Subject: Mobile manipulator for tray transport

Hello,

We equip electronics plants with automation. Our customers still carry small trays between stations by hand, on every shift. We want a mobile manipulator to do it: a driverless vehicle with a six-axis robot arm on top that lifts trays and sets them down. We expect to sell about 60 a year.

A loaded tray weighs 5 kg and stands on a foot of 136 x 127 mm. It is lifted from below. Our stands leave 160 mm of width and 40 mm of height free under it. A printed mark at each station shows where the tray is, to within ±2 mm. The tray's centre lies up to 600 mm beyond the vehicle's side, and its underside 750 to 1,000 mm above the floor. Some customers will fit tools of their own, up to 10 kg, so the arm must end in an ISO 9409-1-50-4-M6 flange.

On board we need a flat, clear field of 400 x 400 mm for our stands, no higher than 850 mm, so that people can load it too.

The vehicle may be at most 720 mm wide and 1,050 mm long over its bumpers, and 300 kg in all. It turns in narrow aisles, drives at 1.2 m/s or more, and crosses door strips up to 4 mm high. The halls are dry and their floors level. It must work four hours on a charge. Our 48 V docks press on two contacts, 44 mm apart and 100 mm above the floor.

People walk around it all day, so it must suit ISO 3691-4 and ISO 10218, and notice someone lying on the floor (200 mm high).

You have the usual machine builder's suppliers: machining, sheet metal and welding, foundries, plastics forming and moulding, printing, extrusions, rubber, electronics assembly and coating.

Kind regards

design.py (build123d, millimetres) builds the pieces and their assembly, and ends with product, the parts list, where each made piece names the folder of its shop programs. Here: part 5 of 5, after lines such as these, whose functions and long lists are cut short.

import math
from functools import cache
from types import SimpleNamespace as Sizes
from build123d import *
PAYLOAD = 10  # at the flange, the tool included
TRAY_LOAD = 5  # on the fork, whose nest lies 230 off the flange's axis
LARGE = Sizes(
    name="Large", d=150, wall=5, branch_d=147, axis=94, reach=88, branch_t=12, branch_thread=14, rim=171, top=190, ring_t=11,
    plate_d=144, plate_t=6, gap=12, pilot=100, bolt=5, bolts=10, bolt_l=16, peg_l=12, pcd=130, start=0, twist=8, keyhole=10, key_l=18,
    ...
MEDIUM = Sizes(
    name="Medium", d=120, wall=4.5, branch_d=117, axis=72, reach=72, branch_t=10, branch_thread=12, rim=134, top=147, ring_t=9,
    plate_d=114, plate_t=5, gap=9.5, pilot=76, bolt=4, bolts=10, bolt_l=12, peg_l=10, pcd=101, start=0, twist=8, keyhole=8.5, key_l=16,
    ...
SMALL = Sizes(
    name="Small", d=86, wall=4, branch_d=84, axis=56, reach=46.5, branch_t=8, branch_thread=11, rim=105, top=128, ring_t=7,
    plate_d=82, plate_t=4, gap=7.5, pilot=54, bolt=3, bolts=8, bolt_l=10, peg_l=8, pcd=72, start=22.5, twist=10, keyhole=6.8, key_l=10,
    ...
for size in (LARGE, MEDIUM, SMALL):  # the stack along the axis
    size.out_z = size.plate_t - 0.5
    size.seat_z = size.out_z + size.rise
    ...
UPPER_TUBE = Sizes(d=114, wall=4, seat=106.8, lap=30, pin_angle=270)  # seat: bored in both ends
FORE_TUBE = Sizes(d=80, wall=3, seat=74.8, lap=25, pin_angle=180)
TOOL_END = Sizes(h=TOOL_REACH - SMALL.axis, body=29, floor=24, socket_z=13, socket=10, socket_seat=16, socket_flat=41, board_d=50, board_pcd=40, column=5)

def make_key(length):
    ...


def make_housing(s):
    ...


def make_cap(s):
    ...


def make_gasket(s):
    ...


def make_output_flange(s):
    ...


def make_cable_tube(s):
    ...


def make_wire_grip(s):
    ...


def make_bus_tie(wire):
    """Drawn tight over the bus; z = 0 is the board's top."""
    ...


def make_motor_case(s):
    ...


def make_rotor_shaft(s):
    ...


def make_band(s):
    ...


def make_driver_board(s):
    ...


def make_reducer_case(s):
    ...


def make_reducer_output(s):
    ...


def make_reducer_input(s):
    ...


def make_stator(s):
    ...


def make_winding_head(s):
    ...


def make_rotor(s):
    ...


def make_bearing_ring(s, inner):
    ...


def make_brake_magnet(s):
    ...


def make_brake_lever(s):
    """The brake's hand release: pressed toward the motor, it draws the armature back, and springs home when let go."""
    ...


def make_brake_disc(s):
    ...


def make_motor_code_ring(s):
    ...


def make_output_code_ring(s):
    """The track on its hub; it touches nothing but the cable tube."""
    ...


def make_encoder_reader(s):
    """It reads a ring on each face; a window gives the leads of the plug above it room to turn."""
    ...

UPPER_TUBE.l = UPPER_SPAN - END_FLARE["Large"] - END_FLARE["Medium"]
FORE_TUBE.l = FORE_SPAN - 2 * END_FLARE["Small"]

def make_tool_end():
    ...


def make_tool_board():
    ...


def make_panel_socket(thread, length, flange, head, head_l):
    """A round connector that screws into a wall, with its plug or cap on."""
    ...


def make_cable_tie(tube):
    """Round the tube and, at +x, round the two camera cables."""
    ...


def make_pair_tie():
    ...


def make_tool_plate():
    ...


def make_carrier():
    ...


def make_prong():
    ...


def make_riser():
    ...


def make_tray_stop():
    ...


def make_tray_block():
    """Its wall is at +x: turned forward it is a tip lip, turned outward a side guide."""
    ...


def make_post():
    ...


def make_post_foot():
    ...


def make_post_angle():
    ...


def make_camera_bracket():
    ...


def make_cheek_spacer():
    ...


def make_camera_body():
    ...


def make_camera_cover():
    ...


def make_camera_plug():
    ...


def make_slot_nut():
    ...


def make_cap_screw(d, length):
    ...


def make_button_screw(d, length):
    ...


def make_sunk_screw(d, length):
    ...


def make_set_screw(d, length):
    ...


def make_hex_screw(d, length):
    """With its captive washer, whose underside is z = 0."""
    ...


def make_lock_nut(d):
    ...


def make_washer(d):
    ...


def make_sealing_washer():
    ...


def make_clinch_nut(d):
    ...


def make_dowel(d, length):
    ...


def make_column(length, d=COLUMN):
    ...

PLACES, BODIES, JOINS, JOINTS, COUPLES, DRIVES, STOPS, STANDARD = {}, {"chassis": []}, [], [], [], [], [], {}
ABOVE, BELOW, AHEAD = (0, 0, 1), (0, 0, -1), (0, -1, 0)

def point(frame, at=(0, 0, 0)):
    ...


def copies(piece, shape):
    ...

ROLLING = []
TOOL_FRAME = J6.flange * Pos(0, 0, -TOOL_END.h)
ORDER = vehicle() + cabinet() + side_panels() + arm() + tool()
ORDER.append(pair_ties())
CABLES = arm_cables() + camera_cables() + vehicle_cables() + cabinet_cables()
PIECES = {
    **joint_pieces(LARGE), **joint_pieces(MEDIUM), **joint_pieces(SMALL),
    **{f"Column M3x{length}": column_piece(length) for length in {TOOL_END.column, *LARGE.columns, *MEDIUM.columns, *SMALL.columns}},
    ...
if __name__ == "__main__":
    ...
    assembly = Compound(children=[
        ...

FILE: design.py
        *copies("Medium output flange", make_output_flange(MEDIUM)),  # Medium output flange
        *copies("Medium cable tube", make_cable_tube(MEDIUM)),  # Medium cable tube
        *copies("Medium wire grip", make_wire_grip(MEDIUM)),  # Medium wire grip
        *copies("Medium housing", make_housing(MEDIUM)),  # Medium housing
        *copies("Medium brake magnet", make_brake_magnet(MEDIUM)),  # Medium brake magnet
        *copies("Medium brake lever", make_brake_lever(MEDIUM)),  # Medium brake lever
        *copies("Medium brake disc", make_brake_disc(MEDIUM)),  # Medium brake disc
        *copies("Medium motor code ring", make_motor_code_ring(MEDIUM)),  # Medium motor code ring
        *copies("Medium encoder reader", make_encoder_reader(MEDIUM)),  # Medium encoder reader
        *copies("Medium output code ring", make_output_code_ring(MEDIUM)),  # Medium output code ring
        *copies("Medium band", make_band(MEDIUM)),  # Medium band
        *copies("Small band", make_band(SMALL)),  # Small band
        *copies("Small reducer case", make_reducer_case(SMALL)),  # Small reducer case
        *copies("Small reducer output", make_reducer_output(SMALL)),  # Small reducer output
        *copies("Small wave generator", make_reducer_input(SMALL)),  # Small wave generator
        *copies("Small rotor shaft", make_rotor_shaft(SMALL)),  # Small rotor shaft
        *copies("Small motor case", make_motor_case(SMALL)),  # Small motor case
        *copies("Small stator", make_stator(SMALL)),  # Small stator
        *copies("Small rotor", make_rotor(SMALL)),  # Small rotor
        *copies("Small winding head", make_winding_head(SMALL)),  # Small winding head
        *copies("Small output flange", make_output_flange(SMALL)),  # Small output flange
        *copies("Small cable tube", make_cable_tube(SMALL)),  # Small cable tube
        *copies("Small wire grip", make_wire_grip(SMALL)),  # Small wire grip
        *copies("Small housing", make_housing(SMALL)),  # Small housing
        *copies("Small brake magnet", make_brake_magnet(SMALL)),  # Small brake magnet
        *copies("Small brake lever", make_brake_lever(SMALL)),  # Small brake lever
        *copies("Small brake disc", make_brake_disc(SMALL)),  # Small brake disc
        *copies("Small motor code ring", make_motor_code_ring(SMALL)),  # Small motor code ring
        *copies("Small encoder reader", make_encoder_reader(SMALL)),  # Small encoder reader
        *copies("Small output code ring", make_output_code_ring(SMALL)),  # Small output code ring
        *copies("Wrist driver board", make_driver_board(SMALL)),  # Wrist driver board
        *copies("Large bus tie", make_bus_tie(LARGE.wire)),  # Large bus tie
        *copies("Small bus tie", make_bus_tie(SMALL.wire)),  # Small bus tie
        *copies("Tool end", make_tool_end()),  # Tool end
        *copies("Tool socket", make_panel_socket(TOOL_END.socket, 8, 12, 10, 9)),  # Tool socket
        *copies("Tool board", make_tool_board()),  # Tool board
        *copies("Large gasket", make_gasket(LARGE)),  # Large gasket
        *copies("Large cap", make_cap(LARGE)),  # Large cap
        *copies("Medium gasket", make_gasket(MEDIUM)),  # Medium gasket
        *copies("Medium cap", make_cap(MEDIUM)),  # Medium cap
        *copies("Small gasket", make_gasket(SMALL)),  # Small gasket
        *copies("Small cap", make_cap(SMALL)),  # Small cap
        *copies("Upper arm tie", make_cable_tie(UPPER_TUBE)),  # Upper arm tie
        *copies("Forearm tie", make_cable_tie(FORE_TUBE)),  # Forearm tie
        *copies("Pair tie", make_pair_tie()),  # Pair tie
        *copies("Tool plate", make_tool_plate()),  # Tool plate
        *copies("Carrier", make_carrier()),  # Carrier
        *copies("Riser", make_riser()),  # Riser
        *copies("Prong", make_prong()),  # Prong
        *copies("Tray stop", make_tray_stop()),  # Tray stop
        *copies("Tray block", make_tray_block()),  # Tray block
        *copies("Camera", make_camera_body()),  # Camera
        *copies("Post foot", make_post_foot()),  # Post foot
        *copies("Post", make_post()),  # Post
        *copies("Slot nut", make_slot_nut()),  # Slot nut
        *copies("Post angle", make_post_angle()),  # Post angle
        *copies("Camera bracket", make_camera_bracket()),  # Camera bracket
        *copies("Cheek spacer", make_cheek_spacer()),  # Cheek spacer
        *copies("Camera cover", make_camera_cover()),  # Camera cover
        *copies("Camera plug", make_camera_plug()),  # Camera plug
        *copies("Bearing 6803 inner ring", make_bearing_ring(SMALL, inner=True)),  # Bearing 6803 inner ring
        *copies("Bearing 6803 outer ring", make_bearing_ring(SMALL, inner=False)),  # Bearing 6803 outer ring
        *copies("Bearing 6805 inner ring", make_bearing_ring(LARGE, inner=True)),  # Bearing 6805 inner ring
        *copies("Bearing 6805 outer ring", make_bearing_ring(LARGE, inner=False)),  # Bearing 6805 outer ring
        *copies("Button screw M4x6", make_button_screw(4, 6)),  # Button screw M4x6
        *copies("Button screw M4x10", make_button_screw(4, 10)),  # Button screw M4x10
        *copies("Button screw M4x16", make_button_screw(4, 16)),  # Button screw M4x16
        *copies("Button screw M4x30", make_button_screw(4, 30)),  # Button screw M4x30
        *copies("Button screw M5x16", make_button_screw(5, 16)),  # Button screw M5x16
        *copies("Button screw M5x25", make_button_screw(5, 25)),  # Button screw M5x25
        *copies("Button screw M5x40", make_button_screw(5, 40)),  # Button screw M5x40
        *copies("Button screw M6x35", make_button_screw(6, 35)),  # Button screw M6x35
        *copies("Button screw M8x12", make_button_screw(8, 12)),  # Button screw M8x12
        *copies("Cap screw M3x5", make_cap_screw(3, 5)),  # Cap screw M3x5
        *copies("Cap screw M3x8", make_cap_screw(3, 8)),  # Cap screw M3x8
        *copies("Cap screw M3x10", make_cap_screw(3, 10)),  # Cap screw M3x10
        *copies("Cap screw M3x16", make_cap_screw(3, 16)),  # Cap screw M3x16
        *copies("Cap screw M4x8", make_cap_screw(4, 8)),  # Cap screw M4x8
        *copies("Cap screw M4x10", make_cap_screw(4, 10)),  # Cap screw M4x10
        *copies("Cap screw M4x12", make_cap_screw(4, 12)),  # Cap screw M4x12
        *copies("Cap screw M4x20", make_cap_screw(4, 20)),  # Cap screw M4x20
        *copies("Cap screw M5x8", make_cap_screw(5, 8)),  # Cap screw M5x8
        *copies("Cap screw M5x12", make_cap_screw(5, 12)),  # Cap screw M5x12
        *copies("Cap screw M5x16", make_cap_screw(5, 16)),  # Cap screw M5x16
        *copies("Cap screw M5x25", make_cap_screw(5, 25)),  # Cap screw M5x25
        *copies("Cap screw M5x55", make_cap_screw(5, 55)),  # Cap screw M5x55
        *copies("Cap screw M6x16", make_cap_screw(6, 16)),  # Cap screw M6x16
        *copies("Cap screw M6x25", make_cap_screw(6, 25)),  # Cap screw M6x25
        *copies("Cap screw M8x16", make_cap_screw(8, 16)),  # Cap screw M8x16
        *copies("Cap screw M8x25", make_cap_screw(8, 25)),  # Cap screw M8x25
        *copies("Cap screw M8x65", make_cap_screw(8, 65)),  # Cap screw M8x65
        *copies("Cap screw M10x30", make_cap_screw(10, 30)),  # Cap screw M10x30
        *copies("Clinch nut M4", make_clinch_nut(4)),  # Clinch nut M4
        *copies("Clinch nut M5", make_clinch_nut(5)),  # Clinch nut M5
        *copies("Clinch nut M6", make_clinch_nut(6)),  # Clinch nut M6
        *copies("Column M3x5", make_column(5)),  # Column M3x5
        *copies("Column M3x10", make_column(10)),  # Column M3x10
        *copies("Column M3x15", make_column(15)),  # Column M3x15
        *copies("Column M3x20", make_column(20)),  # Column M3x20
        *copies("Column M3x30", make_column(30)),  # Column M3x30
        *copies("Column M5x50", make_column(50, 5)),  # Column M5x50
        *copies("Dowel 6x16", make_dowel(6, 16)),  # Dowel 6x16
        *copies("Dowel 4x8", make_dowel(4, 8)),  # Dowel 4x8
        *copies("Dowel 8x24", make_dowel(8, 24)),  # Dowel 8x24
        *copies("Dowel 8x40", make_dowel(8, 40)),  # Dowel 8x40
        *copies("Hex screw M3x10", make_hex_screw(3, 10)),  # Hex screw M3x10
        *copies("Hex screw M4x12", make_hex_screw(4, 12)),  # Hex screw M4x12
        *copies("Hex screw M5x16", make_hex_screw(5, 16)),  # Hex screw M5x16
        *copies("Key 4x10", make_key(10)),  # Key 4x10
        *copies("Key 4x16", make_key(16)),  # Key 4x16
        *copies("Key 4x18", make_key(18)),  # Key 4x18
        *copies("Locating screw M3x8", make_set_screw(3, 8)),  # Locating screw M3x8
        *copies("Locating screw M4x10", make_set_screw(4, 10)),  # Locating screw M4x10
        *copies("Locating screw M5x12", make_set_screw(5, 12)),  # Locating screw M5x12
        *copies("Lock nut M8", make_lock_nut(8)),  # Lock nut M8
        *copies("Lock nut M10", make_lock_nut(10)),  # Lock nut M10
        *copies("Lock nut M12", make_lock_nut(12)),  # Lock nut M12
        *copies("Sealing washer", make_sealing_washer()),  # Sealing washer
        *copies("Set screw M3x4", make_set_screw(3, 4)),  # Set screw M3x4
        *copies("Set screw M3x6", make_set_screw(3, 6)),  # Set screw M3x6
        *copies("Sunk screw M3x8", make_sunk_screw(3, 8)),  # Sunk screw M3x8
        *copies("Sunk screw M6x16", make_sunk_screw(6, 16)),  # Sunk screw M6x16
        *copies("Sunk screw M6x25", make_sunk_screw(6, 25)),  # Sunk screw M6x25
        *copies("Sunk screw M10x25", make_sunk_screw(10, 25)),  # Sunk screw M10x25
        *copies("Washer M5", make_washer(5)),  # Washer M5
        *copies("Washer M6", make_washer(6)),  # Washer M6
        *copies("Washer M8", make_washer(8)),  # Washer M8
        *copies("Washer M10", make_washer(10)),  # Washer M10
        *copies("Washer M12", make_washer(12)),  # Washer M12
    ])

    product = {
        "name": "Mobile manipulator",
        "yearly": 60,
        "pieces": PIECES,
        "bodies": BODIES,
        # Screws in the joints, the fork and the running gear that have no lock nut go in with thread locker, which no join names
        # The contact edges are held by reclosable fastener tape, and pull off their rails to bare the shells' screws
        "joins": JOINS,
        # The ranges are the bare arm's. With this tool the controller keeps wrist 3 from -130 to 125, and the shoulder clear of the deck
        # The rockers are free, and follow the floor
        "joints": JOINTS,
        "stops": STOPS,
        "couples": COUPLES,
        "drives": DRIVES,
        "tools": [{"on": "Tool end-1", "at": point(TOOL_FRAME), "payload_kg": PAYLOAD}],
        "carries": [{"on": [f"Tray block-{k + 1}" for k in range(len(PLACES["Tray block"]))], "newtons": 10 * TRAY_LOAD}],
        # For level floors: sills to 5 mm, crossed at 0.5 m/s or more
        "rolls": {"along": list(AHEAD), "wheels": ROLLING},
        # Supply. Battery 48 V, 30 Ah, 80 A fuse; its red core goes by the isolator in the rear panel, its black core straight, to the two poles of the main breaker, 63 A.
        #   Its grey CAN lead gives the navigator charge and temperature. A red and a black core, 30 A, join its charging port to the two rear contacts,
        #   which are dead until the charger's own voltage switches the port on, so that a flat battery charges too.
        #   48 V wheels, 40 A: main breaker, fused terminal block, wheel drive (2 x 40 A peak in the motors).
        #   48 V arm, 40 A: main breaker, both contactors in series (the precharge relay bridges the second until the bus is up), a fused way of its own in the terminal block, arm controller.
        #   24 V controls, 10 A: main breaker, control breaker 6 A, converter (switched by the power button); from there the safety controller, and by the terminal block computer, switch, navigator and both fans.
        #   The yellow cables also bring 24 V to the scanners and to the logic of wheel drive and arm controller, which stay awake through every stop.
        #   0 V returns from the terminal block to the main breaker's second pole. Grey, blue, yellow and orange cables have two or more cores, their return among them.
        #   Breakers, fuses and safety controller lie behind the front door, which opens with a key.
        # Arm: the controller's black cable to the foot's plug, then four fine-stranded PTFE wires from board to board, ending at the tool board and its M8 socket.
        #   48 V and 0 V, to the elbow: 4 mm2, in ring lugs on 50 A terminals, M4 and M3, so that they can't be swapped. Beyond it: 1.3 mm2, behind a 15 A fuse on the elbow's board,
        #   in ferrules and 17.5 A screw terminals, and last in a latched 10 A plug with a 1 A fuse behind it. CAN high and low: 0.13 mm2, in latched, keyed plugs of their own.
        #   In each joint the four are tied to the board and held by the rubber grip in the cable tube's mouth: they twist between these two, and no terminal moves.
        #   Each driver board feeds its motor (30 A peak in base and shoulder, 14 A in the elbow, 6 A in the wrists) and its brake, and reads both code rings, by three leads under it.
        #   These are phase currents; the bus carries only the power. The controller holds it to 24 A, and 40 A for 2 s (all three main axes at rated torque and speed), and cuts it if it passes what the boards report by 3 A.
        # Wheels: one orange hybrid cable to each gearmotor (phases, brake, encoder); the navigator commands the wheel drive by CAN, and has the end scanners' Ethernet, the depth camera, the radio and both lamps.
        # Stop: four stop buttons, both contact edges, four scanners, the reset button, the service socket (a pendant's stop and enabling switch) and the contactors' mirror contacts each have their own input of the safety controller.
        #   It picks the scanners' fields by the wheel drive's safe speed: long in travel, short at 0.1 m/s for docking, and all round, by all four, while the arm works or the vehicle turns. The arm is stowed for travel.
        #   Every stop is of category 1 and has two channels. Wheels and arm brake under control; after 0.5 s the safety controller drops both contactors, whatever the arm's processors do, the bus is discharged,
        #   and the arm's brakes close; after 0.8 s it takes the wheels' torque off, and their brakes close.
        #   After a scanner's stop, power returns when the field is clear; after an edge's or a stop button's, only by the reset button. The encoders are absolute, so the arm goes on from where it stands.
        #   These stops, and every move, keep the shoulder under 150 N m beyond the weight that it bears, which leaves all six wheels on the floor.
        # Release: the button in the rear panel lifts the wheel brakes while it is held, by the terminal block and the wheel drive's release input; it is fed from the isolator's live side,
        #   or, by a grey lead from the service socket, from a 48 V pack outside. Without any power, each of the arm's brakes is lifted by hand: the link is held, and the red lever under the joint's cap is pressed.
        # Computer: monitor (video and 24 V in one cable), the touch foil's USB lead, and the camera's teal Ethernet and black 24 V cables.
        "cables": CABLES,
        # Each slide ring is pushed back while its coupling is tightened, and its band is then stretched over the joint into the groove
        "order": ORDER,
        "show": [
            {"move": {"roll": 500}, "seconds": 1.2},
            {"move": {"base": 85, "shoulder": 45, "elbow": 15, "wrist 1": -60, "wrist 2": 30}, "seconds": 1.4},
            {"move": {"base": 85, "shoulder": 58, "elbow": -8, "wrist 1": -50, "wrist 2": 0}, "seconds": 0.8},
            {"move": {"base": 85, "shoulder": 40, "elbow": 0, "wrist 1": -40}, "seconds": 0.7},
            {"move": {"base": -15, "shoulder": 8, "elbow": 40, "wrist 1": -48, "wrist 3": -95}, "seconds": 1.5},
            {"move": {"base": 0, "shoulder": 0, "elbow": 0, "wrist 1": 0, "wrist 3": 85}, "seconds": 1.2},
            {"move": {"wrist 3": 0}, "seconds": 0.6}],
        "spec": {"grams": 250000, "volts": 48, "run_hours": 4, "mates": [["Tool end-1", "PCD 50"]]},
    }
